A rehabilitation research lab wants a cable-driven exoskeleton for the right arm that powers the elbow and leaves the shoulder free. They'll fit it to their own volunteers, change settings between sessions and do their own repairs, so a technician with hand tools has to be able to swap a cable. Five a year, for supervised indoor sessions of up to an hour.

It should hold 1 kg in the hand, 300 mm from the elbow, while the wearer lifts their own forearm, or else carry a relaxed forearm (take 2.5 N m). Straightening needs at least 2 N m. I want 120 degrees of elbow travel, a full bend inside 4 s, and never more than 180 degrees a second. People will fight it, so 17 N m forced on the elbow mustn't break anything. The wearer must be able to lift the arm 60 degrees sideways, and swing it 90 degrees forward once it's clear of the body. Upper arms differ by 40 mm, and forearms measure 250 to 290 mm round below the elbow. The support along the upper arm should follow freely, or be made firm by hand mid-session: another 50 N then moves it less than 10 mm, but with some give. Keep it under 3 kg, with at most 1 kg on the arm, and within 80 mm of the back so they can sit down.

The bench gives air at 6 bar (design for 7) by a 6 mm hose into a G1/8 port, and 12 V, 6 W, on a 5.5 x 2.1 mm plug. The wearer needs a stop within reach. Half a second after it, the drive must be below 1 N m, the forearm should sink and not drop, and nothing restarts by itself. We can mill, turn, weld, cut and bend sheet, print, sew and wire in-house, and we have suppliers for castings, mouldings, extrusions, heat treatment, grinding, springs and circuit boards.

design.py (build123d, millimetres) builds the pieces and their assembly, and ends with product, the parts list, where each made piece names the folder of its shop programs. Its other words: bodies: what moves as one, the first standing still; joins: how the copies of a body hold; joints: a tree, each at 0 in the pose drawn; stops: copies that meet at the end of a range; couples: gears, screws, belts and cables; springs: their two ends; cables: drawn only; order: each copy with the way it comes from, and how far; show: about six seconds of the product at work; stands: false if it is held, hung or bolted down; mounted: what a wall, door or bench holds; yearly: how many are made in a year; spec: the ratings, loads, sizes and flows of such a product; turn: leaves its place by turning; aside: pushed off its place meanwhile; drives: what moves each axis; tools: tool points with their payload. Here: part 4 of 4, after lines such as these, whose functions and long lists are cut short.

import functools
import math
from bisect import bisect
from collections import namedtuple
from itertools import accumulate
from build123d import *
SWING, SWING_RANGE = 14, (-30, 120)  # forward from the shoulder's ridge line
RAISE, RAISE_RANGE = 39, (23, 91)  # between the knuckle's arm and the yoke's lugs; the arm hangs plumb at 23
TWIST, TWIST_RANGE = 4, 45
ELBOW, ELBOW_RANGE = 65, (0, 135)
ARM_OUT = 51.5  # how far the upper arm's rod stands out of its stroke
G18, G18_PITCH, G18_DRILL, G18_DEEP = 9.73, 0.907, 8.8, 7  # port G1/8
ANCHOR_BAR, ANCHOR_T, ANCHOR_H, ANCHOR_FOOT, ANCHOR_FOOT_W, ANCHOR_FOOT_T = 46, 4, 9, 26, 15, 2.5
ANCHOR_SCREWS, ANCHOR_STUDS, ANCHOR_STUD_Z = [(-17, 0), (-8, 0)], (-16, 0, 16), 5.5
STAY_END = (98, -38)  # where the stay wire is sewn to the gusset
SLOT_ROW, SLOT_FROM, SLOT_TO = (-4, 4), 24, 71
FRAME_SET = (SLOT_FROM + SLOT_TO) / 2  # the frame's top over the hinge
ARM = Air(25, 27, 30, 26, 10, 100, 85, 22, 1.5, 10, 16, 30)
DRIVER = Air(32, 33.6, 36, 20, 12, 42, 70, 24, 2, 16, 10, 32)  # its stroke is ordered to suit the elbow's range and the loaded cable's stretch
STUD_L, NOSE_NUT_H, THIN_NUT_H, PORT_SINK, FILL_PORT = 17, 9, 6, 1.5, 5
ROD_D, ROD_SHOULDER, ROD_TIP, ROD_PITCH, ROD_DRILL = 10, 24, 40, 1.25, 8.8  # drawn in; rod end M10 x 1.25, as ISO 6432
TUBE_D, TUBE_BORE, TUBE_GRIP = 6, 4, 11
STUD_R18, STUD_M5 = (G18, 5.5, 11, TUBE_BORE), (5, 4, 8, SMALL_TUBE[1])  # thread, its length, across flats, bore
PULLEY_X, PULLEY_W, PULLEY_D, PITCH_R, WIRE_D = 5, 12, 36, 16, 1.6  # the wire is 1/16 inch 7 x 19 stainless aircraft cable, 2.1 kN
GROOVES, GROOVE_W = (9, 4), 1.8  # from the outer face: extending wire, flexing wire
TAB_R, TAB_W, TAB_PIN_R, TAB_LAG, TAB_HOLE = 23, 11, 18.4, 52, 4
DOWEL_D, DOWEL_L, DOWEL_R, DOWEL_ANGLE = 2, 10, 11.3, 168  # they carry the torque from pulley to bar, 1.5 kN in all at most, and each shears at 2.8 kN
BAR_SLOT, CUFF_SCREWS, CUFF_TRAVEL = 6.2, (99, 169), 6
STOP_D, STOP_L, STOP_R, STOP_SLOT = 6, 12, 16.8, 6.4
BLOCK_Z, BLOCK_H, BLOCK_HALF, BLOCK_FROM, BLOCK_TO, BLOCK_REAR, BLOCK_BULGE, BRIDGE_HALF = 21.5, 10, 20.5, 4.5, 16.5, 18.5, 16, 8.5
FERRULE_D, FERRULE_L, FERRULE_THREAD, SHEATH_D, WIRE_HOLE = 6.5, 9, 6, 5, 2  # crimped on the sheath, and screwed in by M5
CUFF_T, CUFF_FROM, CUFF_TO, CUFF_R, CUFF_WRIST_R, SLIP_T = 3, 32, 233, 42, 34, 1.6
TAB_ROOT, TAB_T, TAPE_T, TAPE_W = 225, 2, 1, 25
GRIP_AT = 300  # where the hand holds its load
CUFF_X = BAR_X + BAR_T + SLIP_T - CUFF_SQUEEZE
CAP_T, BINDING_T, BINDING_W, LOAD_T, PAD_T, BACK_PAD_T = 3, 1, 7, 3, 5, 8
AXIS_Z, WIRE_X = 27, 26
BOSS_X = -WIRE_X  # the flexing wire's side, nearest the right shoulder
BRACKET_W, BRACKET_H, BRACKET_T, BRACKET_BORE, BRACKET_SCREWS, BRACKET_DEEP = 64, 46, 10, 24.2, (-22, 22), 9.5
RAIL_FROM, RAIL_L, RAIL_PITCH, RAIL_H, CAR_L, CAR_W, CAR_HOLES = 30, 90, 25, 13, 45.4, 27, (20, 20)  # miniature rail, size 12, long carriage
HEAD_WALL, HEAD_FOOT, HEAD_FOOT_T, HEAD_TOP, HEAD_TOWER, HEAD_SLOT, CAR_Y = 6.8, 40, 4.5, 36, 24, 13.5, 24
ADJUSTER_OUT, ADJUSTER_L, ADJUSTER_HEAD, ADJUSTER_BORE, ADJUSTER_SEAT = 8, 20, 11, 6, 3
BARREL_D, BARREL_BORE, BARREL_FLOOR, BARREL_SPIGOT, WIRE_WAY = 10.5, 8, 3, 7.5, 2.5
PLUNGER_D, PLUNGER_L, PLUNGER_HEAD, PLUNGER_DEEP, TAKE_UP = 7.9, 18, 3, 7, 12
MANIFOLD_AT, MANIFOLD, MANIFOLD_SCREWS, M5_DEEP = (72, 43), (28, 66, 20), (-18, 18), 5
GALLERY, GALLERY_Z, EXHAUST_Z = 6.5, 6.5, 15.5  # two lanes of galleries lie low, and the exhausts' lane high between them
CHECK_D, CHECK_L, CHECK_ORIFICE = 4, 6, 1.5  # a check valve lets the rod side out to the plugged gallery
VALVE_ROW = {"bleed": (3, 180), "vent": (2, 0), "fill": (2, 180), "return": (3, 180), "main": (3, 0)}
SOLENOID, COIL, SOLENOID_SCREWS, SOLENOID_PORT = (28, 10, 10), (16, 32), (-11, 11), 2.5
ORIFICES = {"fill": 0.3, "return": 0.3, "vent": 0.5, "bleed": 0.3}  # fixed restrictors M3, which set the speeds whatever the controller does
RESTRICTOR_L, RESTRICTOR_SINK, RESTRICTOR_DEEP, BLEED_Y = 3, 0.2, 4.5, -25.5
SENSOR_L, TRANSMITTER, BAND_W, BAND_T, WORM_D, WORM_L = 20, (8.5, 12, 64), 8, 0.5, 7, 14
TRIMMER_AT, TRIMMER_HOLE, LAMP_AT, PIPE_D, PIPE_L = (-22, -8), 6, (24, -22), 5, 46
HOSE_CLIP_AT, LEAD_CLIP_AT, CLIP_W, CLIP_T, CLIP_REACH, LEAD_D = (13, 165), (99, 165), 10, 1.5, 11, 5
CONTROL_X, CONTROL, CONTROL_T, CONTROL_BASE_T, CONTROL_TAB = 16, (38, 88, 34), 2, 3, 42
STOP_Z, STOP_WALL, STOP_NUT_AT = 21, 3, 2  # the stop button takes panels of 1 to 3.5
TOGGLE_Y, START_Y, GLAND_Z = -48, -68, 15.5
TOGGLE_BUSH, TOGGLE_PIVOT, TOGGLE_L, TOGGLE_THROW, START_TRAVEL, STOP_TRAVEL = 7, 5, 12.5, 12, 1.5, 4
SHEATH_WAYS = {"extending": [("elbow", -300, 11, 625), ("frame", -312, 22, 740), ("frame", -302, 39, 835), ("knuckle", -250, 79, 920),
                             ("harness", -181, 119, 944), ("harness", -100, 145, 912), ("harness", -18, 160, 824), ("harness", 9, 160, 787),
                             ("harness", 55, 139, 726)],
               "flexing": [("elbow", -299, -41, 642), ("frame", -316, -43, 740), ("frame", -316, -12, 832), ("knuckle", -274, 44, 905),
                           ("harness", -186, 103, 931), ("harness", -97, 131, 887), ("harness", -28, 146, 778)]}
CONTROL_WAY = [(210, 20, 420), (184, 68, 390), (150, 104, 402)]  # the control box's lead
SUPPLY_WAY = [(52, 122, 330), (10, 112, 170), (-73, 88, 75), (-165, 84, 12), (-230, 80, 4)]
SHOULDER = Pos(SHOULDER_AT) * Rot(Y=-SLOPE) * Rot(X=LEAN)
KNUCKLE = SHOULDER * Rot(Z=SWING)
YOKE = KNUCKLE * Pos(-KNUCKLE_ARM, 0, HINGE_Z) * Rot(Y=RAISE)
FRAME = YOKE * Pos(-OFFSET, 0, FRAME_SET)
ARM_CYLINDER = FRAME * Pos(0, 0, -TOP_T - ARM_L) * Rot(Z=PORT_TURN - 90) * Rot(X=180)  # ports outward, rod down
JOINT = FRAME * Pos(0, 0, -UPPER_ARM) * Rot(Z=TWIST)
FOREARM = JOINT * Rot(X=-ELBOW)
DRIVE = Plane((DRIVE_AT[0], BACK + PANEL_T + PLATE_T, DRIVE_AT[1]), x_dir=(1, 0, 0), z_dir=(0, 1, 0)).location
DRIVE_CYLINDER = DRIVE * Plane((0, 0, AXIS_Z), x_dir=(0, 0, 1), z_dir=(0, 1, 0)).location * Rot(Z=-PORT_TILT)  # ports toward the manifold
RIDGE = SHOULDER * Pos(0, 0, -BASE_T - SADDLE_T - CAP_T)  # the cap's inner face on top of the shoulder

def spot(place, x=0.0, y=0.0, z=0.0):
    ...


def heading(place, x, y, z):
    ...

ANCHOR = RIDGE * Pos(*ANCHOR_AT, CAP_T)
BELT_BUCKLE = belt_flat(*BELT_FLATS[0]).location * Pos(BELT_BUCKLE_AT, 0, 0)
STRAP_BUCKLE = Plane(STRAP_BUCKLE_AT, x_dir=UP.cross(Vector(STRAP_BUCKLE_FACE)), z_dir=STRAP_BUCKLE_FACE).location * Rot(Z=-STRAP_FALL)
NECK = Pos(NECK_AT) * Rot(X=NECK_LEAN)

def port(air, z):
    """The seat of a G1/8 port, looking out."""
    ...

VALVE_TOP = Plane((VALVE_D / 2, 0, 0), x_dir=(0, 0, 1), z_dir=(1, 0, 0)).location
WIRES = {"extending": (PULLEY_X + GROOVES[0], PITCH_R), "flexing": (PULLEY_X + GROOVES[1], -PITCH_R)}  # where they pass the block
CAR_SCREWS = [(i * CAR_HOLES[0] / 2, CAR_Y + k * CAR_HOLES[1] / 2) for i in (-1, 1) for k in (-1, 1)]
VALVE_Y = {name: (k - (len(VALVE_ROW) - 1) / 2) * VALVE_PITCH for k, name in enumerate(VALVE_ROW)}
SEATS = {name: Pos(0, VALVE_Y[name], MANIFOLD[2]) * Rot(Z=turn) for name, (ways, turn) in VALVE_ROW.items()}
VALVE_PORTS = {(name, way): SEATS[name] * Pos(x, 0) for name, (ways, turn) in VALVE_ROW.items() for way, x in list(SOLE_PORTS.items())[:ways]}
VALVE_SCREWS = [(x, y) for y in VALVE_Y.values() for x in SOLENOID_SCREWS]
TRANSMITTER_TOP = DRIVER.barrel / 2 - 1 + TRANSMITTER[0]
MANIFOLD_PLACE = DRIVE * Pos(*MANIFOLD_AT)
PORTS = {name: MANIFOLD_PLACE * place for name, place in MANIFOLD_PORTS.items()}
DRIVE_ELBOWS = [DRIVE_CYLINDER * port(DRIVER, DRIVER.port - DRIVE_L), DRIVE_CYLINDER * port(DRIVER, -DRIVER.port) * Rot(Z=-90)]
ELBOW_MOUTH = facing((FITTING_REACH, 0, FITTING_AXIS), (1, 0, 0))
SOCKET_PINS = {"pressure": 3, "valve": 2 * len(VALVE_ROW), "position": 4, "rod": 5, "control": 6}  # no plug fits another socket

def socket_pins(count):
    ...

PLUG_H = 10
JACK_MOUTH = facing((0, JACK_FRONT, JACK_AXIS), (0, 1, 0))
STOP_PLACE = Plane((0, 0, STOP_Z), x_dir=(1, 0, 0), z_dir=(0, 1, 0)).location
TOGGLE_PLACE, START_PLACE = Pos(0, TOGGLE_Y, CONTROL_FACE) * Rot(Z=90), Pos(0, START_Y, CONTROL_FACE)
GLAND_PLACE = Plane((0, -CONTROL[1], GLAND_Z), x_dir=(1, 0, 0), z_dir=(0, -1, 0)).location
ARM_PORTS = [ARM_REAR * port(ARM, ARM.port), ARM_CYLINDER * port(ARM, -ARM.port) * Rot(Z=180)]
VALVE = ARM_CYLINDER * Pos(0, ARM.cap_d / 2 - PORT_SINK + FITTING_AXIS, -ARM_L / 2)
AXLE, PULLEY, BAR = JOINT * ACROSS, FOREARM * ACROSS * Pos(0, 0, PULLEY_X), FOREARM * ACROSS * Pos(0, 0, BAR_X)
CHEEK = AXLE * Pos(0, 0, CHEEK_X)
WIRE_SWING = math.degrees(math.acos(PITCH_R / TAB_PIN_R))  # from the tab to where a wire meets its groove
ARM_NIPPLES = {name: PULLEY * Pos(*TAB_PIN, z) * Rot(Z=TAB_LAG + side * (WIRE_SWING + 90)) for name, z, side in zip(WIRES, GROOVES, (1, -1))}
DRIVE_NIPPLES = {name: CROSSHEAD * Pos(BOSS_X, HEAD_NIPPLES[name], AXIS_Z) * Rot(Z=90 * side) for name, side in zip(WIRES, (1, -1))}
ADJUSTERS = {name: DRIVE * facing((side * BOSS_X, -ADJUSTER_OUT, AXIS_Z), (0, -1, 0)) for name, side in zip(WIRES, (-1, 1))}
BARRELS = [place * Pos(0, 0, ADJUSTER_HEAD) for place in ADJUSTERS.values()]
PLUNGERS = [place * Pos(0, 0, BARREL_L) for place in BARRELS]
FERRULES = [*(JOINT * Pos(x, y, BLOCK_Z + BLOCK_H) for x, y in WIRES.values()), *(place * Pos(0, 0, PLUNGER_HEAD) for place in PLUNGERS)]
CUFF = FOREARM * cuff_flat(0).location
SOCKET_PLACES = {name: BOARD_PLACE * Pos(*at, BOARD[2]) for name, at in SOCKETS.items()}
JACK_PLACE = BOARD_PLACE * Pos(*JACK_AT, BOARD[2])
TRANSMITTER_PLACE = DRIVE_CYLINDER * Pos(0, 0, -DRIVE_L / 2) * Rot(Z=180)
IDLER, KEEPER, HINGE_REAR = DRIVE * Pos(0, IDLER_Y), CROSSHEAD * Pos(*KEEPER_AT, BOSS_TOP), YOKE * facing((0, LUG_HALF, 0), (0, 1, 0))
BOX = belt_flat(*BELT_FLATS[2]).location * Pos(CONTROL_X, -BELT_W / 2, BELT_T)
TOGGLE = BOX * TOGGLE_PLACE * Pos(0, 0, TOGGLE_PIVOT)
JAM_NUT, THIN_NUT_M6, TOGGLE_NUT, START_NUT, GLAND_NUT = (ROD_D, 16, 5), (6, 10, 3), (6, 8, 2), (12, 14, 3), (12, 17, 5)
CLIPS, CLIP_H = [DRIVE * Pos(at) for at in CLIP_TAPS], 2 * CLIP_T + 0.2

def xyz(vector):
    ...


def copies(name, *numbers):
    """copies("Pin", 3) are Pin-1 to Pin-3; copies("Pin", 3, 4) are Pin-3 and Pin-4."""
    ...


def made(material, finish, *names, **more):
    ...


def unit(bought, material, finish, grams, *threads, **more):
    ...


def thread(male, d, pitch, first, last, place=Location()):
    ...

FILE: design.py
def cylinder_pieces(name, air, grams):
    """grams: of rear cap, barrel, front cap and rod"""
    arm = air is ARM
    kind = "rod to order of 17-4 PH H1025" if arm else "magnetic piston"
    sold = f"round air cylinder {air.bore} x {air.stroke}, double acting, {kind}, 10 bar, {0.6 * math.pi / 4 * air.bore ** 2:.0f} N at 6 bar"
    rear, front = (thread(False, G18, G18_PITCH, 0, 0.5 - G18_DEEP, port(air, z)) for z in (air.port, -air.port))
    stud = [thread(True, air.nose_d, air.nose_pitch, 0, -STUD_L), thread(False, 5, 0.8, 0, -5.5, port(air, FILL_PORT))]
    return {f"{name} rear cap": unit(sold, ALLOY, "aluminium", grams[0], rear, *stud * arm),
            f"{name} barrel": unit(sold, "stainless steel 304", "stainless steel", grams[1]),
            f"{name} front cap": unit(sold, ALLOY, "aluminium", grams[2], thread(True, air.nose_d, air.nose_pitch, 0, air.nose), front),
            f"{name} rod": unit(sold, "stainless steel 17-4 PH H1025" if arm else "stainless steel 304", "chrome", grams[3],
                                thread(True, ROD_D, ROD_PITCH, ROD_SHOULDER, ROD_TIP)),
            f"{name} rod seal": unit(sold, "rubber NBR", "black rubber", 0.4), f"{name} piston seal": unit(sold, "rubber NBR", "black rubber", 0.8),
            f"{name} rod bush": unit(sold, "sintered bronze", "bronze", 3), f"{name} bumper": unit(sold, "TPU", "yellow plastic", 0.6 if arm else 1.2),
            **({f"{name} cushion screw": unit(sold, "steel C45", "blackened steel", 0.4)} if arm else {})}


def cylinder_body(name):
    return [f"{name} {part}" for part in ("rear cap-1", "barrel-1", "front cap-1", "rod seal-1", "rod bush-1", "bumper-1", "bumper-2")]


def cylinder_rod(name):
    return [f"{name} rod-1", *copies(f"{name} piston seal", 2)]


def joint(name, kind, on, moves, place, axis, limits, **more):
    return {"name": name, "type": kind, "on": on, "moves": moves, "at": xyz(spot(place)), "axis": xyz(heading(place, *axis)),
            **({"range": limits} if limits else {}), **more}


def put(names, place=None, way=(0, 0, 1), travel=30):
    names = [names] if isinstance(names, str) else names
    return {"put": names, "from": xyz(heading(place, *way)), "travel": travel} if place else {"put": names}


def led_in(names, place, *moves):
    return {"put": [names] if isinstance(names, str) else names, "path": [xyz(heading(place, *move)) for move in moves]}


def threaded(name):
    return {"put": [name], "in_place": "threaded"}


def group(name, *steps):
    return {"group": name, "steps": list(steps)}


def point(body, place, at, way=None):
    return [body, xyz(spot(place, *at)), *([xyz(heading(place, *way))] if way else [])]


def sheath(name, k):
    way = [[body, list(at)] for body, *at in SHEATH_WAYS[name]]
    return [point("elbow", FERRULES[k], (0, 0, FERRULE_L), (0, 0, 1)), *way, point(f"{name} plunger", FERRULES[k + 2], (0, 0, FERRULE_L), (0, 0, -1))]


def wire(name, k):
    """From its nipple in the pulley, through its sheath, to its nipple in the crosshead."""
    side, (x, y) = 1 - 2 * k, WIRES[name]
    ends = ("forearm", TAB_LAG + side * WIRE_SWING), ("elbow", ELBOW + side * 90)
    wrap = [point(body, PULLEY * Rot(Z=angle), (PITCH_R, 0, GROOVES[k]), (0, side, 0)) for body, angle in ends]
    turn = [point("idler" if angle == 90 else "harness", IDLER * Rot(Z=angle), (WIRE_X, 0, AXIS_Z), (0, 1, 0))
            for angle in (0, 90, 180)] * (name == "extending")
    return [point("forearm", ARM_NIPPLES[name], (0, 0, 0), (1, 0, 0)), *wrap, point("elbow", JOINT, (x, y, BLOCK_Z), (0, 0, 1)), *sheath(name, k),
            point("harness", ADJUSTERS[name], (0, 0, -ADJUSTER_L), (0, 0, -1)), *turn, point("crosshead", DRIVE_NIPPLES[name], (0, 0, 0), (-1, 0, 0))]


def fixed(place, *stations):
    return [point("harness", place, *station) for station in stations]


def cable(d, colour, *through):
    return {"d": d, "finish": f"{colour} plastic", "through": list(through)}


def into_plug(socket, pin, lean=(0, -1, 0), rise=8):
    """A core's last bend, down into its pole of the plug."""
    x = socket_pins(SOCKET_PINS[socket])[pin][0]
    return fixed(SOCKET_PLACES[socket], (Vector(x, 0, PLUG_H + rise) + Vector(lean) * 6, -Vector(lean)), ((x, 0, PLUG_H), (0, 0, -1)))


def valve_leads():
    for k, (name, y) in enumerate(VALVE_Y.items()):
        side = round(heading(SEATS[name], 1, 0, 0).X)
        for pole, colour in enumerate(("red", "black")):
            x, z = side * (MANIFOLD[0] / 2 + pole * CORE_GAP), MANIFOLD[2] + COIL[1] - 4 - k * CORE_GAP
            yield cable(CORE_D, colour, *fixed(MANIFOLD_PLACE, ((side * COIL[0] / 2, y - (pole - 0.5) * CORE_GAP, z), (side, 0, 0)), ((x, y + 7, z), (0, 1, 0)),
                                               ((x, MANIFOLD[1] / 2, z), (0, 1, 0))), *into_plug("valve", 2 * k + pole))


def pressure_leads():
    """From the sensor of each chamber."""
    for name, socket, rise, way in (("sensor", "pressure", 8, ((33, 25, 0), (33, 52, 10))), ("rod sensor", "rod", 18, ((17, 60, 0), (34, 92, 14)))):
        for pin, colour in enumerate(("red", "white", "black")):
            up = (1 - pin) * CORE_GAP
            yield cable(CORE_D, colour, point("harness", PORTS[name], (0, up, SENSOR_L), (0, 0, 1)),
                        *fixed(DRIVE, *[((x, y, GALLERY_Z + z + up), (0, 1, 0)) for x, y, z in way]), *into_plug(socket, pin, rise=rise))


def position_leads():
    """Supply, signal, ground and screen."""
    end = ((44, 92, 31), (0, 1, 0))
    yield cable(3, "grey", point("harness", TRANSMITTER_PLACE, (TRANSMITTER_TOP - 3, 0, TRANSMITTER[2] / 2), (0, 0, 1)),
                *fixed(DRIVE, ((30, -12, 12), (1, 0, 0)), ((42, 2, 15), (0, 1, 0)), ((39, 56, 24), (0, 1, 0)), end))
    for pin, colour in enumerate(("brown", "white", "blue", "grey")):
        yield cable(CORE_D, colour, *fixed(DRIVE, end), *into_plug("position", pin))


def control_leads():
    """Six cores to the stop button, the start button and the toggle switch; a link joins the two buttons."""
    end, inside = ((95, 142, 19), (-1, 0, 0.3)), ((0, 0, -8), (0, 0, -1))
    yield cable(LEAD_D, "black", *fixed(BOX * GLAND_PLACE, ((0, 0, -8), (0, 0, 1)), ((0, 0, 24), (0, 0, 1))), *[["harness", list(at)] for at in CONTROL_WAY],
                *fixed(CLIPS[1], *[((CLIP_REACH, y, CLIP_T + LEAD_D / 2), (0, -1, 0)) for y in (CLIP_W, -CLIP_W / 2)]), *fixed(DRIVE, end))
    stop, start = ([point("harness", BOX * place, (side * x, 0, z), (0, 0, 1)) for side in (-1, 1)] for place, x, z in ((STOP_PLACE, 4.4, -34), (START_PLACE, 2.5, -23)))
    toggle = [point("harness", BOX * TOGGLE_PLACE, (x, 0, -CONTROL_T - 13.9), (0, 0, 1)) for x in (-4.7, 0, 4.7)]
    for pin, (colour, terminal) in enumerate(zip(("red", "yellow", "orange", "white", "black", "green"), (stop[0], stop[1], start[0], *toggle))):
        yield cable(CORE_D, colour, *fixed(DRIVE, end), *into_plug("control", pin, (0, 1, 0)))
        yield cable(CORE_D, colour, *fixed(BOX * GLAND_PLACE, inside), *fixed(BOX, (((pin - 2.5) * CORE_GAP, START_Y - 2, 8), (0, 1, 0))), terminal)
    yield cable(CORE_D, "yellow", [*start[1][:2], xyz(heading(BOX, 0, 0, -1))], *fixed(BOX, ((8, TOGGLE_Y - 8, 9), (0, 1, 0))), stop[1])


ALLOY = "aluminium 6061-T6"
PORT_THREAD, M5_THREAD = (thread(True, d, pitch, 0, -length) for (d, length, *_), pitch in ((STUD_R18, G18_PITCH), (STUD_M5, 0.8)))
RAIL_UNIT = f"profile rail and carriage miniature 12, long, {RAIL_L} long, 3.72 kN"
STOP_UNIT, ELBOW_UNIT = "emergency stop button 16 mm, 30 mm head, twist release, 1 NC", "compact push-in elbow R1/8 for 6 mm tube, 10 bar"
HAND_VALVE, GLAND_UNIT = "in-line hand valve 2/2, push-in 6 mm, 10 bar", "cable gland M12, nylon, for 3 to 6.5 mm, with lock nut"
TOGGLE_UNIT, START_UNIT = "miniature toggle switch, one pole, sprung to the middle, 6 mm bush, 3 A", "momentary push button for a 12 mm hole, 1 NO, 2 A"
WORM_CLIP = "worm-drive hose clip 32 to 50, 8 wide, stainless"
NEEDLE_UNIT = "drawn cup needle bearing HK1015, 10 x 14 x 15, greased, static rating 8.8 kN"
VALVE_NAMES = {f"{name.title()} valve": ways for name, (ways, turn) in VALVE_ROW.items()}
PLUG_NAMES = {"Sensor": "pressure", "Valve": "valve", "Position": "position", "Rod sensor": "rod", "Control": "control"}
TAPES = [f"{place} {kind} tape" for place in ("Upper", "Lower") for kind in ("loop", "hook")]
WIRE_RATIO = math.radians(PITCH_R)  # mm of wire a degree
CORE_D, CORE_GAP = 1.3, 1.4  # 0.25 mm2

product = {
    "name": "Cable-driven elbow exoskeleton",
    "yearly": 5,
    "pieces": {
        "Mannequin": unit("shop mannequin torso, arms off", "HDPE", "white plastic", 2500, prop=True),
        "Neck cap": unit("mannequin neck cap", "steel DC01", "chrome", 90, prop=True),
        **made("fabric", "black fabric", "Shoulder cap", "Cap binding", "Chest gusset", "Side panel", "Back panel", "Belt", "Short strap", "Chest strap"),
        **made("fabric", "black fabric", "Cuff", "Upper tab", "Lower tab"),
        **made("foam", "black foam", "Shoulder pad", "Back pad", "Cuff liner"),
        **made("aluminium 5052-H32", "aluminium", "Load plate", "Cuff stay"),
        **made("PA12", "black plastic", "Saddle", "Drive cover", "Control case", "Control base"),
        **made("FR4", "green plastic", "Control board"),
        **made(ALLOY, "aluminium", "Turntable base", "Knuckle", "Anchor", "Yoke", "Top plate", "Side plate", "Elbow block", "Elbow cheek", "Pulley"),
        **made(ALLOY, "aluminium", "Forearm bar", "Drive plate", "Crosshead", "Idler", "Idler post", "Idler spacer", "Idler strut", "Manifold"),
        **made(ALLOY, "aluminium", "Spring barrel"),
        **made(ALLOY, "aluminium", "Cylinder bracket", threads=[thread(False, 6, 1, 0, BRACKET_T, Pos(x, AXIS_Z)) for x in (-WIRE_X, WIRE_X)]),
        **made("stainless steel 17-4 PH H1025", "stainless steel", "Swing post"),
        **made("stainless steel 303", "stainless steel", "Swing cap", "Cuff sleeve", "Plunger", "Rod coupling"),
        **made("case-hardening steel 16MnCr5", "ground steel", "Elbow axle"),
        **made("stainless spring steel 301", "stainless steel", "Plunger spring"),
        **{name: unit(f"sew-on {name[6:]} {TAPE_W} mm, cut to length", "fabric", "black fabric", 0.7) for name in TAPES},
        "Belt buckle socket": unit("side-release buckle for 50 mm webbing", "acetal (POM)", "black plastic", 11),
        "Belt buckle plug": unit("side-release buckle for 50 mm webbing", "acetal (POM)", "black plastic", 11),
        "Chest buckle socket": unit("side-release buckle for 25 mm webbing", "acetal (POM)", "black plastic", 3.5),
        "Chest buckle plug": unit("side-release buckle for 25 mm webbing", "acetal (POM)", "black plastic", 3.5),
        **cylinder_pieces("Arm cylinder", ARM, (63, 86, 49, 124)), **cylinder_pieces("Drive cylinder", DRIVER, (54, 47, 60, 133)),
        "Cylinder nut": unit("cylinder mounting nut M22x1.5", "mild steel S235", "#b4c6d4 paint", 27, thread(False, ARM.nose_d, ARM.nose_pitch, 0, NOSE_NUT_H)),
        "Drive nut": unit("cylinder mounting nut M24x2, thin", "mild steel S235", "zinc steel", 20, thread(False, DRIVER.nose_d, DRIVER.nose_pitch, 0, THIN_NUT_H)),
        "Fill plug": unit("filling valve M5 with dust cap, 10 bar", "brass C360", "#1f3f9c plastic", 2, thread(True, 5, 0.8, 0, -4.5)),
        "Elbow fitting stud": unit(ELBOW_UNIT, "brass C360", "nickel", 7, PORT_THREAD), "Elbow fitting": unit(ELBOW_UNIT, "PBT-GF30", "black plastic", 3),
        "Drive elbow": unit("compact push-in elbow R1/8 for 4 mm tube, swivelling, 10 bar", "PBT-GF30", "black plastic", 9, PORT_THREAD),
        "Return elbow": unit("compact push-in elbow M5 for 4 mm tube, swivelling, 10 bar", "PBT-GF30", "black plastic", 5, M5_THREAD),
        "Straight fitting": unit("push-in stud M5 for 4 mm tube, 10 bar", "brass C360", "nickel", 4, M5_THREAD),
        "Silencer": unit("sintered silencer M5", "brass C360", "brass", 2.5, M5_THREAD),
        "Port plug": unit("hexagon port plug M5 with face seal", "brass C360", "nickel", 2, M5_THREAD),
        "Red tube": unit("polyurethane air tube 6 x 4, red, cut to length", "TPU", "#c8203a plastic", 1.1),
        **{name: unit("polyurethane air tube 4 x 2.5, black, cut to length", "TPU", "black plastic", 1) for name in ("Drive tube", "Return tube")},
        "Hand valve body": unit(HAND_VALVE, "PBT-GF30", "black plastic", 14), "Hand valve knob": unit(HAND_VALVE, "acetal (POM)", "#16304f plastic", 3),
        **{name: unit(f"solenoid valve 10 mm for manifold, {ways}/2, closed at rest, orifice 1.1, 12 V DC 1 W, 7 bar", "PBT-GF30", "black plastic", 14)
           for name, ways in VALVE_NAMES.items()},
        **{f"{name.title()} restrictor": unit(f"screw-in flow restrictor M3, orifice {d}, with thread sealant", "brass C360", "brass", 0.1,
                                              thread(True, 3, 0.5, 0, -RESTRICTOR_L)) for name, d in ORIFICES.items()},
        "Relief valve": unit("relief valve M5 with its face seal, adjustable from 1 to 6.5 bar", "brass C360", "brass", 7, M5_THREAD),
        "Dump valve": unit("relief valve M5 with its face seal, set to 1 bar", "brass C360", "brass", 7, M5_THREAD),
        "Check valve": unit(f"press-in check valve insert {CHECK_D} x {CHECK_L}, orifice {CHECK_ORIFICE}, opens at 0.4 bar, 10 bar", "stainless steel 303",
                            "stainless steel", 0.5),
        "Pressure sensor": unit("pressure sensor M5, 0 to 10 bar, 5 V, 0.5 to 4.5 V out", "stainless steel 304", "stainless steel", 12, M5_THREAD),
        "Position transmitter": unit("magnetic position transmitter for air cylinders, 50 mm range, contactless, 12 V, 0 to 10 V out", "PA6", "black plastic", 12),
        "Transmitter clip": unit(WORM_CLIP, "stainless steel 304", "stainless steel", 4, flexible=True),
        "Transmitter clip worm": unit(WORM_CLIP, "stainless steel 304", "stainless steel", 4),

        "Swing bush": unit("flanged plain bush 8 x 10 x 5.5, flange 15, plastic", "filled pa6 with solid lubricant", "dark grey plastic", 0.4),
        "Hinge bush": unit("flanged plain bush 6 x 8 x 6, flange 12, plastic", "filled pa6 with solid lubricant", "dark grey plastic", 0.3),
        "Hinge screw": unit("shoulder screw 6 x 25, M5, ISO 7379, 12.9", "alloy steel 12.9", "blackened steel", 9.3, thread(True, 5, 0.8, -2.4, -9.5)),
        "Wire nipple": unit("barrel nipple 5 x 5 for 1.6 mm wire rope, stainless, swaged on, 1.7 kN", "stainless steel 304", "stainless steel", 0.7),
        "Bearing cup": unit(NEEDLE_UNIT, "case-hardened sheet steel", "bright steel", 3.2),
        "Bearing needles": unit(NEEDLE_UNIT, "bearing steel 100Cr6 needles in a steel cage", "bright steel", 2.8),
        "Bar dowel": unit(f"hardened dowel pin {DOWEL_D} m6 x {DOWEL_L}, steel, ISO 8734", "hardened steel, 60 HRC", "ground steel", 0.24),
        "Thrust washer": unit("plain thrust washer 10 x 17 x 1, plastic", "filled pa6 with solid lubricant", "dark grey plastic", 0.2),
        "Axle circlip": unit("shaft circlip DIN 471 10 x 1, groove 9.6 x 1.1", "spring steel", "blackened spring steel", 0.4, flexible=True),
        "Ferrule": unit("threaded Bowden end M5, crimped on a 5 mm sheath", "brass C360", "black paint", 1.9, thread(True, 5, 0.8, 0, -FERRULE_THREAD)),
        "Adjuster": unit("Bowden adjuster M6 x 20", "brass C360", "nickel", 8, thread(True, 6, 1, 0, -ADJUSTER_L)),
        "Rail": unit(RAIL_UNIT, "bearing steel", "ground steel", 58.5),
        "Carriage": unit(RAIL_UNIT, "bearing steel", "ground steel", 54,
                         *(thread(False, 3, 0.5, RAIL_H, RAIL_H - 3.5, Pos(x, y - CAR_Y)) for x, y in CAR_SCREWS)),
        **{f"{name} {half}": unit(f"JST XH {sold}, {SOCKET_PINS[key]} pins, 3 A", "PA6", "white plastic", SOCKET_PINS[key] / 10)
           for name, key in PLUG_NAMES.items() for half, sold in (("socket", "header"), ("plug", "plug"))},
        "Toggle switch": unit(TOGGLE_UNIT, "brass C360", "nickel", 3.4, thread(True, 6, 0.75, -CONTROL_T, TOGGLE_BUSH)),
        "Toggle lever": unit(TOGGLE_UNIT, "brass C360", "nickel", 0.6),
        "Toggle nut": unit(TOGGLE_UNIT, "brass C360", "nickel", 0.4, thread(False, 6, 0.75, 0, TOGGLE_NUT[2])),
        "Start button body": unit(START_UNIT, "brass C360", "nickel", 5, thread(True, 12, 0.75, 0, -12)),
        "Start button head": unit(START_UNIT, "PA6", "green plastic", 0.3),
        "Start button nut": unit(START_UNIT, "brass C360", "nickel", 1.1, thread(False, 12, 0.75, 0, START_NUT[2])),
        "Cable gland": unit(GLAND_UNIT, "PA6", "black plastic", 3.5, thread(True, 12, 1.5, 0, -8)),
        "Gland nut": unit(GLAND_UNIT, "PA6", "black plastic", 0.8, thread(False, 12, 1.5, 0, GLAND_NUT[2])),
        "Supply jack": unit("DC power jack 5.5 x 2.1, right-angled, to solder in, 2.5 A", "PBT-GF30", "black plastic", 1.7),
        "Stop button body": unit(STOP_UNIT, "pa6", "yellow plastic", 5, thread(True, 16, 1, -9.5, -0.5)),
        "Stop button head": unit(STOP_UNIT, "pa6", "red plastic", 6),
        "Stop button nut": unit(STOP_UNIT, "pa6", "grey plastic", 1.5, thread(False, 16, 1, -5.9, -STOP_NUT_AT)),
        "Stop button contacts": unit(STOP_UNIT, "pa6", "grey plastic", 5),
        "Supply plug": unit("DC plug 5.5 x 2.1 on the lead of a 12 V 1 A adapter", "PVC", "black plastic", 5),
        "Light pipe": unit(f"panel light pipe {PIPE_D} x {PIPE_L}", "PC", "clear", 1.1),
        "Board spacer": unit("round spacer M3 x 5, bore 3.2, outside 6, nylon", "PA6", "white plastic", 0.1),
        **{name: unit("penny washer M3, 12 x 1, zinc steel", "mild steel S235", "zinc steel", 0.8) for name in ("Panel washer", "Keeper washer")},
        "Cuff washer": unit("large or penny washer ISO7093 M4, 12 x 1, zinc steel", "mild steel S235", "zinc steel", 0.8),
        **{name: unit("aluminium round spacer M3 x 3, plain, outside 6", "aluminium", "aluminium", 0.16) for name in ("Anchor spacer", "Panel spacer")},
        **{f"{name} clip": unit(f"nylon P-clip {d} mm, 10 wide, M4, black", "pa6", "black plastic", 0.8, flexible=True) for name, d in (("Hose", TUBE_D), ("Lead", LEAD_D))},
        "Valve O-ring": {"bought": "ORING 3x1", "material": "rubber NBR"},
        **{name: {"bought": size, "finish": "blackened steel"} for name, size in {
            "Base screw": "ISO4762 M4x14", "Anchor screw": "ISO10642 M3x10", "Clamp screw": "ISO4762 M3x10", "Frame screw": "ISO4762 M3x12",
            "Bar screw": "ISO4762 M3x14", "Clamp washer": "ISO7089 M3"}.items()},
        **{name: {"bought": size, "finish": "stainless steel"} for name, size in {
            "Pivot screw": "ISO7380 M4x8", "Cuff screw": "ISO7380 M4x14", "Stay screw": "ISO4762 M2.5x4"}.items()},
        **{name: {"bought": size} for name, size in {
            "Base nut": "CLINCH M4", "Anchor nut": "CLINCH M3", "Cuff nut": "CLINCH M4", "Jam nut": "ISO4035 M10x1.25", "Adjuster nut": "ISO4035 M6",
            "Stop pin": f"ISO2338 {STOP_D}x{STOP_L}", "Cheek screw": "ISO10642 M4x16",
            "Post screw": "ISO7380 M4x10", "Hinge washer": "ISO7089 M5", "Hinge nut": "ISO7040 M5",
            "Idler inner ring": "BEARING 608", "Idler outer ring": "BEARING 608",
            "Slip washer": "NYLON M6", "Panel screw": "ISO7380 M3x8", "Plate screw": "ISO10642 M4x12", "Strut screw": "ISO10642 M4x12",
            "Rail screw": "ISO4762 M3x8", "Carriage screw": "ISO4762 M3x8", "Keeper screw": "ISO4762 M3x8", "Clip washer": "ISO7089 M4",
            "Clip screw": "ISO7380 M4x8", "Valve screw": "ISO4762 M2x14", "Board screw": "ISO4762 M3x10", "Cover screw": "ISO4762 M3x6",
            "Carriage washer": "ISO7089 M3", "Case screw": "TAPPING 2.2x9.5"}.items()},
    },
    "bodies": {
        "harness": ["Shoulder cap-1"],
        "knuckle": ["Knuckle-1", *copies("Swing bush", 2), *copies("Hinge bush", 2)],
        "yoke": ["Yoke-1", "Hinge screw-1", "Hinge washer-1", "Hinge nut-1", *copies("Clamp washer", 4), *copies("Clamp screw", 4)],
        "frame": ["Top plate-1", *copies("Side plate", 2), *copies("Frame screw", 4), *cylinder_body("Arm cylinder"), "Arm cylinder cushion screw-1",
                  *copies("Cylinder nut", 2), "Fill plug-1",
                  *copies("Elbow fitting stud", 2), *copies("Elbow fitting", 2), *copies("Red tube", 2), "Hand valve body-1"],
        "knob": ["Hand valve knob-1"],
        "elbow": [*cylinder_rod("Arm cylinder"), "Jam nut-1", "Elbow block-1", "Elbow cheek-1", *copies("Cheek screw", 2), "Stop pin-1", "Elbow axle-1",
                  *copies("Thrust washer", 2), "Axle circlip-1", *copies("Ferrule", 2)],
        "forearm": ["Pulley-1", "Forearm bar-1", "Bearing cup-1", "Bearing needles-1", *copies("Bar screw", 2), *copies("Bar dowel", 2), *copies("Wire nipple", 2)],
        "cuff": ["Cuff-1", "Upper tab-1", "Lower tab-1", *[f"{name}-1" for name in TAPES], "Cuff stay-1", "Cuff liner-1", *copies("Cuff nut", 2),
                 *copies("Slip washer", 2), *copies("Cuff sleeve", 2), *copies("Cuff washer", 2), *copies("Cuff screw", 2)],
        "crosshead": [*cylinder_rod("Drive cylinder"), "Rod coupling-1", "Crosshead-1", "Carriage-1", *copies("Carriage screw", 4),
                      *copies("Carriage washer", 4), *copies("Wire nipple", 3, 4), "Keeper washer-1", "Keeper screw-1"],
        "idler": ["Idler-1", "Idler outer ring-1"],
        "toggle": ["Toggle lever-1"], "start": ["Start button head-1"], "stop": ["Stop button head-1"],
        **{f"{name} plunger": [f"Plunger-{k}", f"Ferrule-{k + 2}"] for k, name in enumerate(WIRES, 1)},
    },
    # Post, pivot, cheek, bar, cuff, carriage, keeper and strut screws and the rod's coupling go in with medium threadlocker, which no join names
    "joins": [
        *[[name, "Shoulder cap-1", "sew"] for name in ("Cap binding-1", "Chest gusset-1", "Side panel-1", "Short strap-1", "Saddle-1")],
        *[[name, "Back panel-1", "sew"] for name in ("Cap binding-1", "Belt-1", "Chest strap-1")],
        ["Side panel-1", "Belt-1", "sew"], ["Short strap-1", "Chest buckle socket-1", "sew"], ["Belt-1", "Belt buckle socket-1", "linked"],
        ["Control base-1", "Belt-1", "sew"],
        # Each tab is sewn at its root only, to the cuff's lower half. Its hook tape peels off the loop tape, and the cuff opens from end to end.
        # The elbow end sets from 240 to 300 round, the wrist from 200 to 225.
        *[pair for place in ("Upper", "Lower") for pair in ([f"{place} tab-1", "Cuff-1", "sew"], [f"{place} hook tape-1", f"{place} tab-1", "sew"],
                                                            [f"{place} loop tape-1", "Cuff-1", "sew"])],
        # Belt and strap run through their plugs' ladder locks, which hold by friction and set the length
        ["Belt-1", "Belt buckle plug-1", "linked"], ["Chest strap-1", "Chest buckle plug-1", "tie"],
        ["Shoulder pad-1", "Load plate-1", "glue"], ["Cuff liner-1", "Cuff stay-1", "glue"], ["Light pipe-1", "Drive cover-1", "glue"],
        *[[name, "Back panel-1", "glue"] for name in copies("Back pad", 2)],
        # Clinch nuts: the sheet flows into their undercuts as they are pressed in
        *[[name, "Load plate-1", "press"] for name in copies("Base nut", 2) + copies("Anchor nut", 2)],
        *[[name, "Cuff stay-1", "press"] for name in copies("Cuff nut", 2)],
        *[[name, "Knuckle-1", "press"] for name in copies("Swing bush", 2) + copies("Hinge bush", 2)],
        ["Stop pin-1", "Elbow cheek-1", "press"], *[[name, "Pulley-1", "press"] for name in copies("Bar dowel", 2)],
        ["Bearing cup-1", "Pulley-1", "press"], ["Idler outer ring-1", "Idler-1", "press"], ["Check valve-1", "Manifold-1", "press"],
        ["Elbow axle-1", "Elbow cheek-1", "press"], ["Axle circlip-1", "Elbow axle-1", "snap"],
        ["Swing post-1", "Turntable base-1", "press"], *[[f"Spring barrel-{k}", f"Adjuster-{k}", "glue"] for k in (1, 2)],
        *[["Transmitter clip-1", name, "clamp"] for name in ("Drive cylinder barrel-1", "Position transmitter-1")],
        *[[f"{name} bumper-{k}", f"{name} {cap} cap-1", "glue"] for name in ("Arm cylinder", "Drive cylinder") for k, cap in ((1, "rear"), (2, "front"))],
        ["Arm cylinder cushion screw-1", "Arm cylinder rear cap-1", "press"],
        *[[f"Elbow fitting-{k}", f"Elbow fitting stud-{k}", "press"] for k in (1, 2, 3)],
        # Tubes are gripped by their fittings' collets, and plugs by ramps and spring contacts; all come out by hand
        *[[f"Red tube-{k}", name, "press"] for k in (1, 2) for name in (f"Elbow fitting-{k}", "Hand valve body-1")],
        *[["Drive tube-1", name, "press"] for name in ("Drive elbow-1", "Straight fitting-1")],
        *[["Return tube-1", name, "press"] for name in ("Drive elbow-2", "Return elbow-1")],
        ["Supply plug-1", "Supply jack-1", "press"], *[[f"{name} plug-1", f"{name} socket-1", "press"] for name in PLUG_NAMES],
        ["Supply jack-1", "Control board-1", "solder"], *[[f"{name} socket-1", "Control board-1", "solder"] for name in PLUG_NAMES],
    ],
    "joints": [
        # Swing and twist have their whole range once the arm is clear of the body.
        joint("swing", "hinge", "harness", "knuckle", KNUCKLE, (0, 0, 1), [a - SWING for a in SWING_RANGE], holds_by="hand", after={"raise": 45}),
        joint("raise", "hinge", "knuckle", "yoke", YOKE, (0, 1, 0), [a - RAISE for a in RAISE_RANGE], holds_by="hand"),
        joint("length", "slide", "yoke", "frame", FRAME, (0, 0, -1), [SLOT_FROM - FRAME_SET, SLOT_TO - FRAME_SET],
              holds_by=["Clamp washer-1", "Side plate-1"]),
        # The seals' friction holds the empty link. Charged to 4 bar it pushes out with 31 N, or is an air spring once the hand valve is shut.
        # The round rod has no stop in turning: the wearer's arm and the sheaths end the twist
        joint("rod", "turn-slide", "frame", "elbow", ARM_CYLINDER, (0, 0, 1),
              {"slide": [-ARM_OUT, ARM.stroke - ARM_OUT], "turn": [TWIST - TWIST_RANGE, TWIST + TWIST_RANGE]},
              holds_by=["Arm cylinder piston seal-1", "Arm cylinder barrel-1"], after={"raise": 30}),
        joint("elbow", "hinge", "elbow", "forearm", PULLEY, (0, 0, -1), [a - ELBOW for a in ELBOW_RANGE]),
        joint("cuff", "slide", "forearm", "cuff", CUFF * Pos(CUFF_SCREWS[0], 0), (1, 0, 0), [0, CUFF_TRAVEL], holds_by=["Slip washer-1", "Forearm bar-1"]),
        joint("valve", "hinge", "frame", "knob", VALVE * VALVE_TOP, (0, 0, 1), [0, 90], holds_by=["Hand valve knob-1", "Hand valve body-1"]),
        joint("drive", "slide", "harness", "crosshead", DRIVE_CYLINDER, (0, 0, 1), [(a - ELBOW) * WIRE_RATIO for a in ELBOW_RANGE]),
        # The wire's pull holds each plunger against its spring.
        *[joint(f"{name} take-up", "slide", "harness", f"{name} plunger", place, (0, 0, 1), [0, TAKE_UP], holds_by="load") for name, place in zip(WIRES, PLUNGERS)],
        joint("idler", "hinge", "harness", "idler", IDLER * Pos(0, 0, AXIS_Z), (0, 0, 1), None),
        joint("toggle", "hinge", "harness", "toggle", TOGGLE, (0, 1, 0), [-TOGGLE_THROW, TOGGLE_THROW], holds_by=["Toggle lever-1", "Toggle switch-1"]),
        joint("start", "slide", "harness", "start", BOX * START_PLACE, (0, 0, -1), [0, START_TRAVEL], holds_by=["Start button head-1", "Start button body-1"]),
        joint("stop", "slide", "harness", "stop", BOX * STOP_PLACE, (0, 0, -1), [0, STOP_TRAVEL], holds_by=["Stop button head-1", "Stop button body-1"]),
    ],
    "stops": [
        *[{"joint": "swing", "at": a - SWING, "between": ["Knuckle-1", "Turntable base-1"]} for a in SWING_RANGE],
        *[{"joint": "raise", "at": a - RAISE, "between": ["Yoke-1", "Knuckle-1"]} for a in RAISE_RANGE],
        *[{"joint": "length", "at": a - FRAME_SET, "between": ["Side plate-1", "Clamp screw-1"]} for a in (SLOT_FROM, SLOT_TO)],
        *[{"joint": "rod.slide", "at": a - ARM_OUT, "between": ["Arm cylinder rod-1", f"Arm cylinder bumper-{k}"]} for k, a in ((1, 0), (2, ARM.stroke))],
        *[{"joint": "elbow", "at": a - ELBOW, "between": ["Forearm bar-1", "Stop pin-1"]} for a in ELBOW_RANGE],
        *[{"joint": "cuff", "at": a, "between": [f"Cuff sleeve-{k}", "Forearm bar-1"]} for k, a in ((1, 0), (2, CUFF_TRAVEL))],
        *[{"joint": f"{name} take-up", "at": 0, "between": [f"Plunger-{k}", f"Spring barrel-{k}"]} for k, name in enumerate(WIRES, 1)],
    ],
    "springs": [{"copy": f"Plunger spring-{k + 1}", "from": point("harness", BARRELS[k], (0, 0, BARREL_FLOOR)),
                 "to": point(f"{name} plunger", PLUNGERS[k], (0, 0, -PLUNGER_L))} for k, name in enumerate(WIRES)],
    "couples": [
        {"follows": "drive", "drive": "elbow", "ratio": WIRE_RATIO, "cable": True},
        {"follows": "idler", "drive": "elbow", "ratio": PITCH_R / BOSS_X, "cable": True},
    ],
    # At 6 bar the cylinder pushes with 483 N and pulls with 415: 7.7 N m to bend and 6.6 to straighten, on a pitch radius of 16.
    # Seals leave 0.9. A sheath turns through 260 degrees; at 300, and with its liner worn to a friction of 0.1, it leaves 0.59. The slack side takes 0.25 N m.
    # That leaves 3.8 N m to bend and 3.3 to straighten, or 3.5 and 3 at 5.5 bar.
    # It is an assist: it carries 1 kg in the hand (3.1 N m) while the wearer lifts the forearm, or a relaxed forearm (2.5 N m) with 0.3 kg, not both.
    # Forced open, the elbow meets the relief valve with all friction against it: 7 bar, 563 N / 0.9 / 0.59 = 1060 N in the wire, 17 N m.
    # That is half of what breaks the wire, an eighth of the needle bearing's static rating, and 150 MPa in the axle.
    "drives": [{"joint": "elbow", "by": ["Drive cylinder barrel-1", "Drive cylinder rod-1"], "rated": 3.5, "peak": 3.8, "speed": 180, "brake": False}],
    # The load is in the wearer's hand, and reaches the cuff through the forearm
    "tools": [{"on": "Cuff-1", "at": xyz(spot(FOREARM, CUFF_X + CUFF_WRIST_R, 0, -GRIP_AT)), "payload_kg": 1}],
    # Air: 6 bar at most from a bench regulator with filter, by the black hose to the main valve. The fill valve bends the elbow; vent and return valve straighten it.
    #   At rest the return valve vents the rod side through its restrictor, which meters the bending out; the vent valve's restrictor meters the straightening out.
    #   With fill and vent valve shut, the trapped air carries the load as a spring, not as a lock: the wearer takes up a change of load until the pressure has followed.
    #   Each side of the piston has its sensor and its relief valve, which is set to the wearer, 6.5 bar at most.
    # 12 V, 1 A: adapter, socket J1, fuse F1, diode D1, control lead on J2 to the stop button's closed contact, and back to relay K1.
    #   The start button bridges K1's contacts; K1 then holds itself and feeds the valves' rail, which lights the lamp and is read by U2.
    #   K1's coil returns through Q4, with diode D7: U2 drops it on a fault, and so does its watchdog's reset.
    #   Valve leads on J3, 0.083 A each: main and bleed valve lie straight on that rail with diode D5; vent, fill and return valve have Q1 to Q3 and D2 to D4.
    #   The stop button, or a pulled supply plug, drops K1, and no air is fed again until the start button is pressed.
    #   The main valve then shuts off and exhausts the supply, and the bleed valve opens the bending side to the dump valve: 6 bar fall to 1 within 0.3 s.
    #   The rod side empties as fast, through the check valve and the main valve's exhaust, so that it cannot throw the forearm straight.
    #   The rest leaves by the bleed restrictor, so that a resting forearm sinks at about 60 degrees a second and does not drop.
    #   But stopped while straightening, it may swing down at about 185, until the crosshead has its damper.
    #   The position transmitter, 0.02 A, has its lead on J4 (ADC0, with a divider that pulls a broken lead to 0 V).
    # 5 V, 0.04 A: regulator U1, for the controller U2, the pressure sensors on J5 (bending side, ADC1) and J6 (rod side, ADC6),
    #   and the trimmer RV1 (ADC2), by which the limit of both pressures is set once.
    #   The toggle switch between its ribs on the belt, by the control lead, commands: up bends, down straightens, and let go it keeps the air.
    "cables": [
        # The sheaths are of flat steel wire, lined with PTFE.
        *[{"d": SHEATH_D, "finish": "black plastic", "through": sheath(name, k)} for k, name in enumerate(WIRES)],
        *[{"d": WIRE_D, "finish": "stainless steel", "through": wire(name, k)} for k, name in enumerate(WIRES)],
        # The stay wire has a loop under the first stay screw, and is sewn to the gusset
        {"d": 1.2, "finish": "stainless steel", "through": [point("harness", ANCHOR, (ANCHOR_T / 2 + 1, ANCHOR_STUDS[0] - 2.8, ANCHOR_STUD_Z), (0, -1, 0)),
                                                            point("harness", RIDGE, (*STAY_END, CAP_T + BINDING_T + 0.6))]},
        cable(TUBE_D, "black", *fixed(PORTS["supply"] * ELBOW_MOUTH, ((0, 0, 0), (0, 0, 1)), ((0, 0, 6), (0, 0, 1))),
              *fixed(CLIPS[0], *[((CLIP_REACH, y, CLIP_T + TUBE_D / 2), (0, 1, 0)) for y in (-54, -CLIP_W, 2 * CLIP_W)]),
              *[["harness", list(at)] for at in SUPPLY_WAY]),
        cable(3, "black", point("harness", JACK_PLACE * JACK_MOUTH, (0, 0, 28), (0, 0, 1)), *[["harness", [x + 4, y + 4, z - 2]] for x, y, z in SUPPLY_WAY]),
        *valve_leads(), *pressure_leads(), *position_leads(), *control_leads(),
    ],
    # Nipples, ferrules, plunger, spring, barrel, adjuster and nut come on their made-up cable, whose wire goes in through the slits
    "order": [
        put("Mannequin-1"), put("Neck cap-1", NECK),
        group("cap", put("Load plate-1"), put(copies("Base nut", 2) + copies("Anchor nut", 2), RIDGE, (0, 0, -1), 10),
              put("Shoulder pad-1", RIDGE, (0, 0, -1), 80), put("Shoulder cap-1", RIDGE, travel=160),
              put("Cap binding-1", RIDGE, travel=160), put("Chest gusset-1", RIDGE, travel=80), put("Saddle-1", RIDGE),
              group("turntable", put("Turntable base-1"), put("Swing post-1", SHOULDER, (0, 0, -1))), put("@turntable", SHOULDER),
              put(copies("Base screw", 2), SHOULDER), put("Post screw-1", SHOULDER, (0, 0, -1), 20), put(copies("Anchor spacer", 2), ANCHOR),
              group("anchor", put("Anchor-1"), put(copies("Stay screw", 3), ANCHOR, (1, 0, 0), 10)), put("@anchor", ANCHOR),
              put(copies("Anchor screw", 2), ANCHOR)),
        put("@cap", RIDGE, travel=200),
        group("drive", put("Drive plate-1"),
              group("manifold", put("Manifold-1"), put("Check valve-1", PORTS["rod sensor"], travel=40),
                    put([f"{name} restrictor-1" for name in ("Fill", "Return", "Vent")], DRIVE),
                    put("Bleed restrictor-1", DRIVE, (1, 0, 0)), put(["Straight fitting-1", "Silencer-1", "Dump valve-1"], DRIVE, (0, -1, 0)),
                    put(["Port plug-1", "Silencer-2", "Relief valve-2"], DRIVE, (0, 1, 0)), put(["Elbow fitting stud-3", "Elbow fitting-3"], DRIVE, (0, 1, 0)),
                    put(["Relief valve-1", *copies("Pressure sensor", 2)], DRIVE, (-1, 0, 0)), put("Return elbow-1", DRIVE),
                    put(copies("Valve O-ring", len(VALVE_PORTS)), DRIVE), put([f"{name}-1" for name in VALVE_NAMES], DRIVE),
                    put(copies("Valve screw", len(VALVE_SCREWS)), DRIVE, travel=40)),
              put("@manifold", DRIVE), put(["Cylinder bracket-1", "Idler post-1"], DRIVE), put(copies("Plate screw", 5), DRIVE, (0, 0, -1)),
              put(["Rail-1", "Carriage-1"], DRIVE), {**put(copies("Rail screw", 2), DRIVE), "aside": {"Carriage-1": xyz(heading(DRIVE, 0, 20, 0))}},
              {**put(copies("Rail screw", 3, 4), DRIVE), "aside": {"Carriage-1": xyz(heading(DRIVE, 0, -19, 0))}},
              put("Crosshead-1", DRIVE), put(copies("Carriage washer", 4), DRIVE), put(copies("Carriage screw", 4), DRIVE), put("Rod coupling-1", DRIVE),
              put("Drive nut-1", DRIVE, travel=50), put(cylinder_body("Drive cylinder") + cylinder_rod("Drive cylinder"), DRIVE, (0, -1, 0), 80),
              put("Position transmitter-1", DRIVE, (1, 0, 0), 40), threaded("Transmitter clip-1"), put("Transmitter clip worm-1", DRIVE_ELBOWS[0]),
              put(copies("Drive elbow", 2), DRIVE_ELBOWS[0]),
              group("idler", put("Idler-1"), put(["Idler outer ring-1", "Idler inner ring-1"], DRIVE, (0, 0, -1), 10)), put("@idler", DRIVE),
              put("Idler spacer-1", DRIVE), put("Idler strut-1", DRIVE), put(copies("Strut screw", 3), DRIVE),
              put(copies("Wire nipple", 3, 4), DRIVE), put("Keeper washer-1", DRIVE), put("Keeper screw-1", DRIVE),
              put(copies("Adjuster nut", 2), DRIVE, (0, -1, 0), 150),
              *[step for k, name in enumerate(WIRES, 1) for step in (
                  group(f"{name} adjuster", put(f"Adjuster-{k}"), put(f"Spring barrel-{k}", DRIVE, (0, -1, 0))), put(f"@{name} adjuster", DRIVE, (0, -1, 0), 150),
                  put(f"Plunger spring-{k}", DRIVE, (0, -1, 0), 150), put(f"Plunger-{k}", DRIVE, (0, -1, 0), 150), put(f"Ferrule-{k + 2}", DRIVE, (0, -1, 0), 150))],
              threaded("Drive tube-1"), threaded("Return tube-1"),
              group("board", put("Control board-1"), put(["Supply jack-1", *[f"{name} socket-1" for name in PLUG_NAMES]], DRIVE)),
              put(copies("Board spacer", 4), DRIVE), put("@board", DRIVE), put(copies("Board screw", 4), DRIVE),
              put([f"{name} plug-1" for name in PLUG_NAMES], DRIVE),
              put(["Hose clip-1", "Lead clip-1"], DRIVE, travel=10), put(copies("Clip washer", 2), DRIVE, travel=10), put(copies("Clip screw", 2), DRIVE, travel=12),
              group("cover", put("Drive cover-1"), put("Light pipe-1", DRIVE, travel=50)), put("@cover", DRIVE, travel=60),
              put(copies("Cover screw", 4), DRIVE, travel=60),
              put("Back panel-1", DRIVE, (0, 0, -1)), put(copies("Panel spacer", 4), DRIVE, (0, 0, -1)),
              put(copies("Panel washer", 4), DRIVE, (0, 0, -1)), put(copies("Panel screw", 4), DRIVE, (0, 0, -1)),
              put(copies("Back pad", 2), DRIVE, (0, 0, -1))),
        put("@drive", DRIVE, travel=80), put("Supply plug-1", DRIVE, (0, 1, 0)),
        put(["Belt buckle socket-1", "Belt buckle plug-1"], BELT_BUCKLE), threaded("Belt-1"), threaded("Side panel-1"),
        group("control box", put("Control case-1"), put(["Stop button body-1", "Stop button head-1"], BOX, (0, 1, 0)),
              led_in("Stop button nut-1", BOX, (0, -10, 0), (0, 0, -40)), led_in("Stop button contacts-1", BOX, (0, -5, 0), (0, 0, -40)),
              put(["Toggle switch-1", "Toggle lever-1"], BOX, (0, 0, -1), 60), put("Toggle nut-1", BOX),
              put(["Start button body-1", "Start button head-1"], BOX), put("Start button nut-1", BOX, (0, 0, -1), 40),
              put("Gland nut-1", BOX, (0, 0, -1), 40), put("Cable gland-1", BOX, (0, -1, 0)),
              put("Control base-1", BOX, (0, 0, -1)), put(copies("Case screw", 4), BOX, (0, 0, -1), 15)),
        put("@control box", BOX, travel=60),
        put(["Chest buckle socket-1", "Chest buckle plug-1"], STRAP_BUCKLE), threaded("Short strap-1"), threaded("Chest strap-1"),
        group("knuckle", put("Knuckle-1"), put("Swing bush-1", KNUCKLE, (0, 0, -1)), put("Swing bush-2", KNUCKLE), put("Hinge bush-1", YOKE, (0, -1, 0)),
              put("Hinge bush-2", YOKE, (0, 1, 0))),
        put("@knuckle", KNUCKLE), put("Swing cap-1", KNUCKLE), put("Pivot screw-1", KNUCKLE), put("Yoke-1", YOKE, (-1, 0, 0)),
        put("Hinge screw-1", YOKE, (0, -1, 0), 40), put("Hinge washer-1", HINGE_REAR, travel=15), put("Hinge nut-1", HINGE_REAR, travel=15),
        group("upper arm", put(cylinder_body("Arm cylinder") + cylinder_rod("Arm cylinder") + ["Arm cylinder cushion screw-1"]),
              put("Cylinder nut-2", ARM_CYLINDER, travel=110), put("Fill plug-1", ARM_PORTS[0]),
              put(["Elbow fitting stud-1", "Elbow fitting-1"], ARM_PORTS[0]), put(["Elbow fitting stud-2", "Elbow fitting-2"], ARM_PORTS[1]),
              put(["Hand valve body-1", "Hand valve knob-1"], ARM_PORTS[0]),
              threaded("Red tube-1"), threaded("Red tube-2"), put("Top plate-1", FRAME), put("Cylinder nut-1", FRAME),
              put("Side plate-1", FRAME, (0, -1, 0)), put("Side plate-2", FRAME, (0, 1, 0)), put(copies("Frame screw", 2), FRAME, (0, -1, 0)),
              put(copies("Frame screw", 3, 4), FRAME, (0, 1, 0)),
              put("Jam nut-1", ARM_CYLINDER), put("Elbow block-1", ARM_CYLINDER), put(copies("Ferrule", 2), JOINT, travel=20)),
        led_in("@upper arm", YOKE, (0, 0, 36), (-60, 0, 0)),
        put(copies("Clamp washer", 2), FRAME, (0, -1, 0)), put(copies("Clamp screw", 2), FRAME, (0, -1, 0)),
        put(copies("Clamp washer", 3, 4), FRAME, (0, 1, 0)), put(copies("Clamp screw", 3, 4), FRAME, (0, 1, 0)),
        group("cheek", put("Elbow cheek-1"), put("Stop pin-1", CHEEK, (0, 0, -1)), put("Elbow axle-1", CHEEK, travel=40)), put("@cheek", CHEEK, travel=30),
        put(copies("Cheek screw", 2), CHEEK, travel=20), put("Thrust washer-2", CHEEK, (0, 0, -1), 40),
        group("forearm", put("Pulley-1"), put(["Bearing cup-1", "Bearing needles-1"], PULLEY), put("Wire nipple-2", PULLEY), put("Wire nipple-1", PULLEY),
              put(copies("Bar dowel", 2), PULLEY), put("Forearm bar-1", PULLEY), put(copies("Bar screw", 2), PULLEY, (0, 0, -1))),
        put("@forearm", PULLEY, (0, 0, -1), 40), put("Thrust washer-1", CHEEK, (0, 0, -1), 20), put("Axle circlip-1", CHEEK, (0, 0, -1), 20),
        group("cuff", put("Cuff-1"), *[threaded(f"{name}-1") for name in (*TAPES, "Upper tab", "Lower tab")], put(copies("Cuff sleeve", 2), CUFF, (0, 0, -1), 12),
              group("stay", put("Cuff stay-1"), put(copies("Cuff nut", 2), CUFF, (0, 0, -1), 10), put("Cuff liner-1", CUFF, (0, 0, -1), 10)),
              led_in("@stay", CUFF, (0, 0, -8), (-220, 0, 0)), put(copies("Slip washer", 2), CUFF, travel=10)),
        put("@cuff", CUFF, (0, 0, -1), 15), put(copies("Cuff washer", 2), CUFF), put(copies("Cuff screw", 2), CUFF),
    ],
    "show": [
        {"move": {"elbow": -55}, "seconds": 1}, {"move": {"elbow": 65, "rod.slide": -10, "cuff": 4}, "seconds": 2},
        {"move": {"elbow": -40, "rod.slide": 8, "cuff": 0}, "seconds": 1.2},
        {"move": {"swing": 45, "raise": 35, "elbow": 40, "rod.turn": 20, "rod.slide": -15}, "seconds": 1.6},
        {"move": {"swing": 0, "raise": 0, "elbow": 0, "rod.turn": 0, "rod.slide": 0}, "seconds": 1.4},
    ],
    "stands": False,
    "mounted": ["Mannequin-1"],
    "spec": {
        "grams": 2200, "volts": 12, "watts": 6, "mates": [["Manifold-1", "G1/8"]],
        "loads": [{"joint": "elbow", "newton_metres": 17}, {"in": "Manifold-1", "bar": 7}],
        "flows": [*[{"of": "air", "bar": 6, "in": xyz(spot(PORTS["supply"] * ELBOW_MOUTH, z=-TUBE_GRIP - 1)), "out": xyz(spot(place, z=-8)),
                     "bore": ORIFICES[name]} for place, name in zip(DRIVE_ELBOWS, ("fill", "return"))],
                  {"of": "air", "bar": 6, "in": xyz(spot(ARM_PORTS[0], z=-8)), "out": xyz(spot(ARM_PORTS[1], z=-7)), "open": {"valve": 0},
                   "shut": {"valve": 90}, "bore": 2}],
    },
}
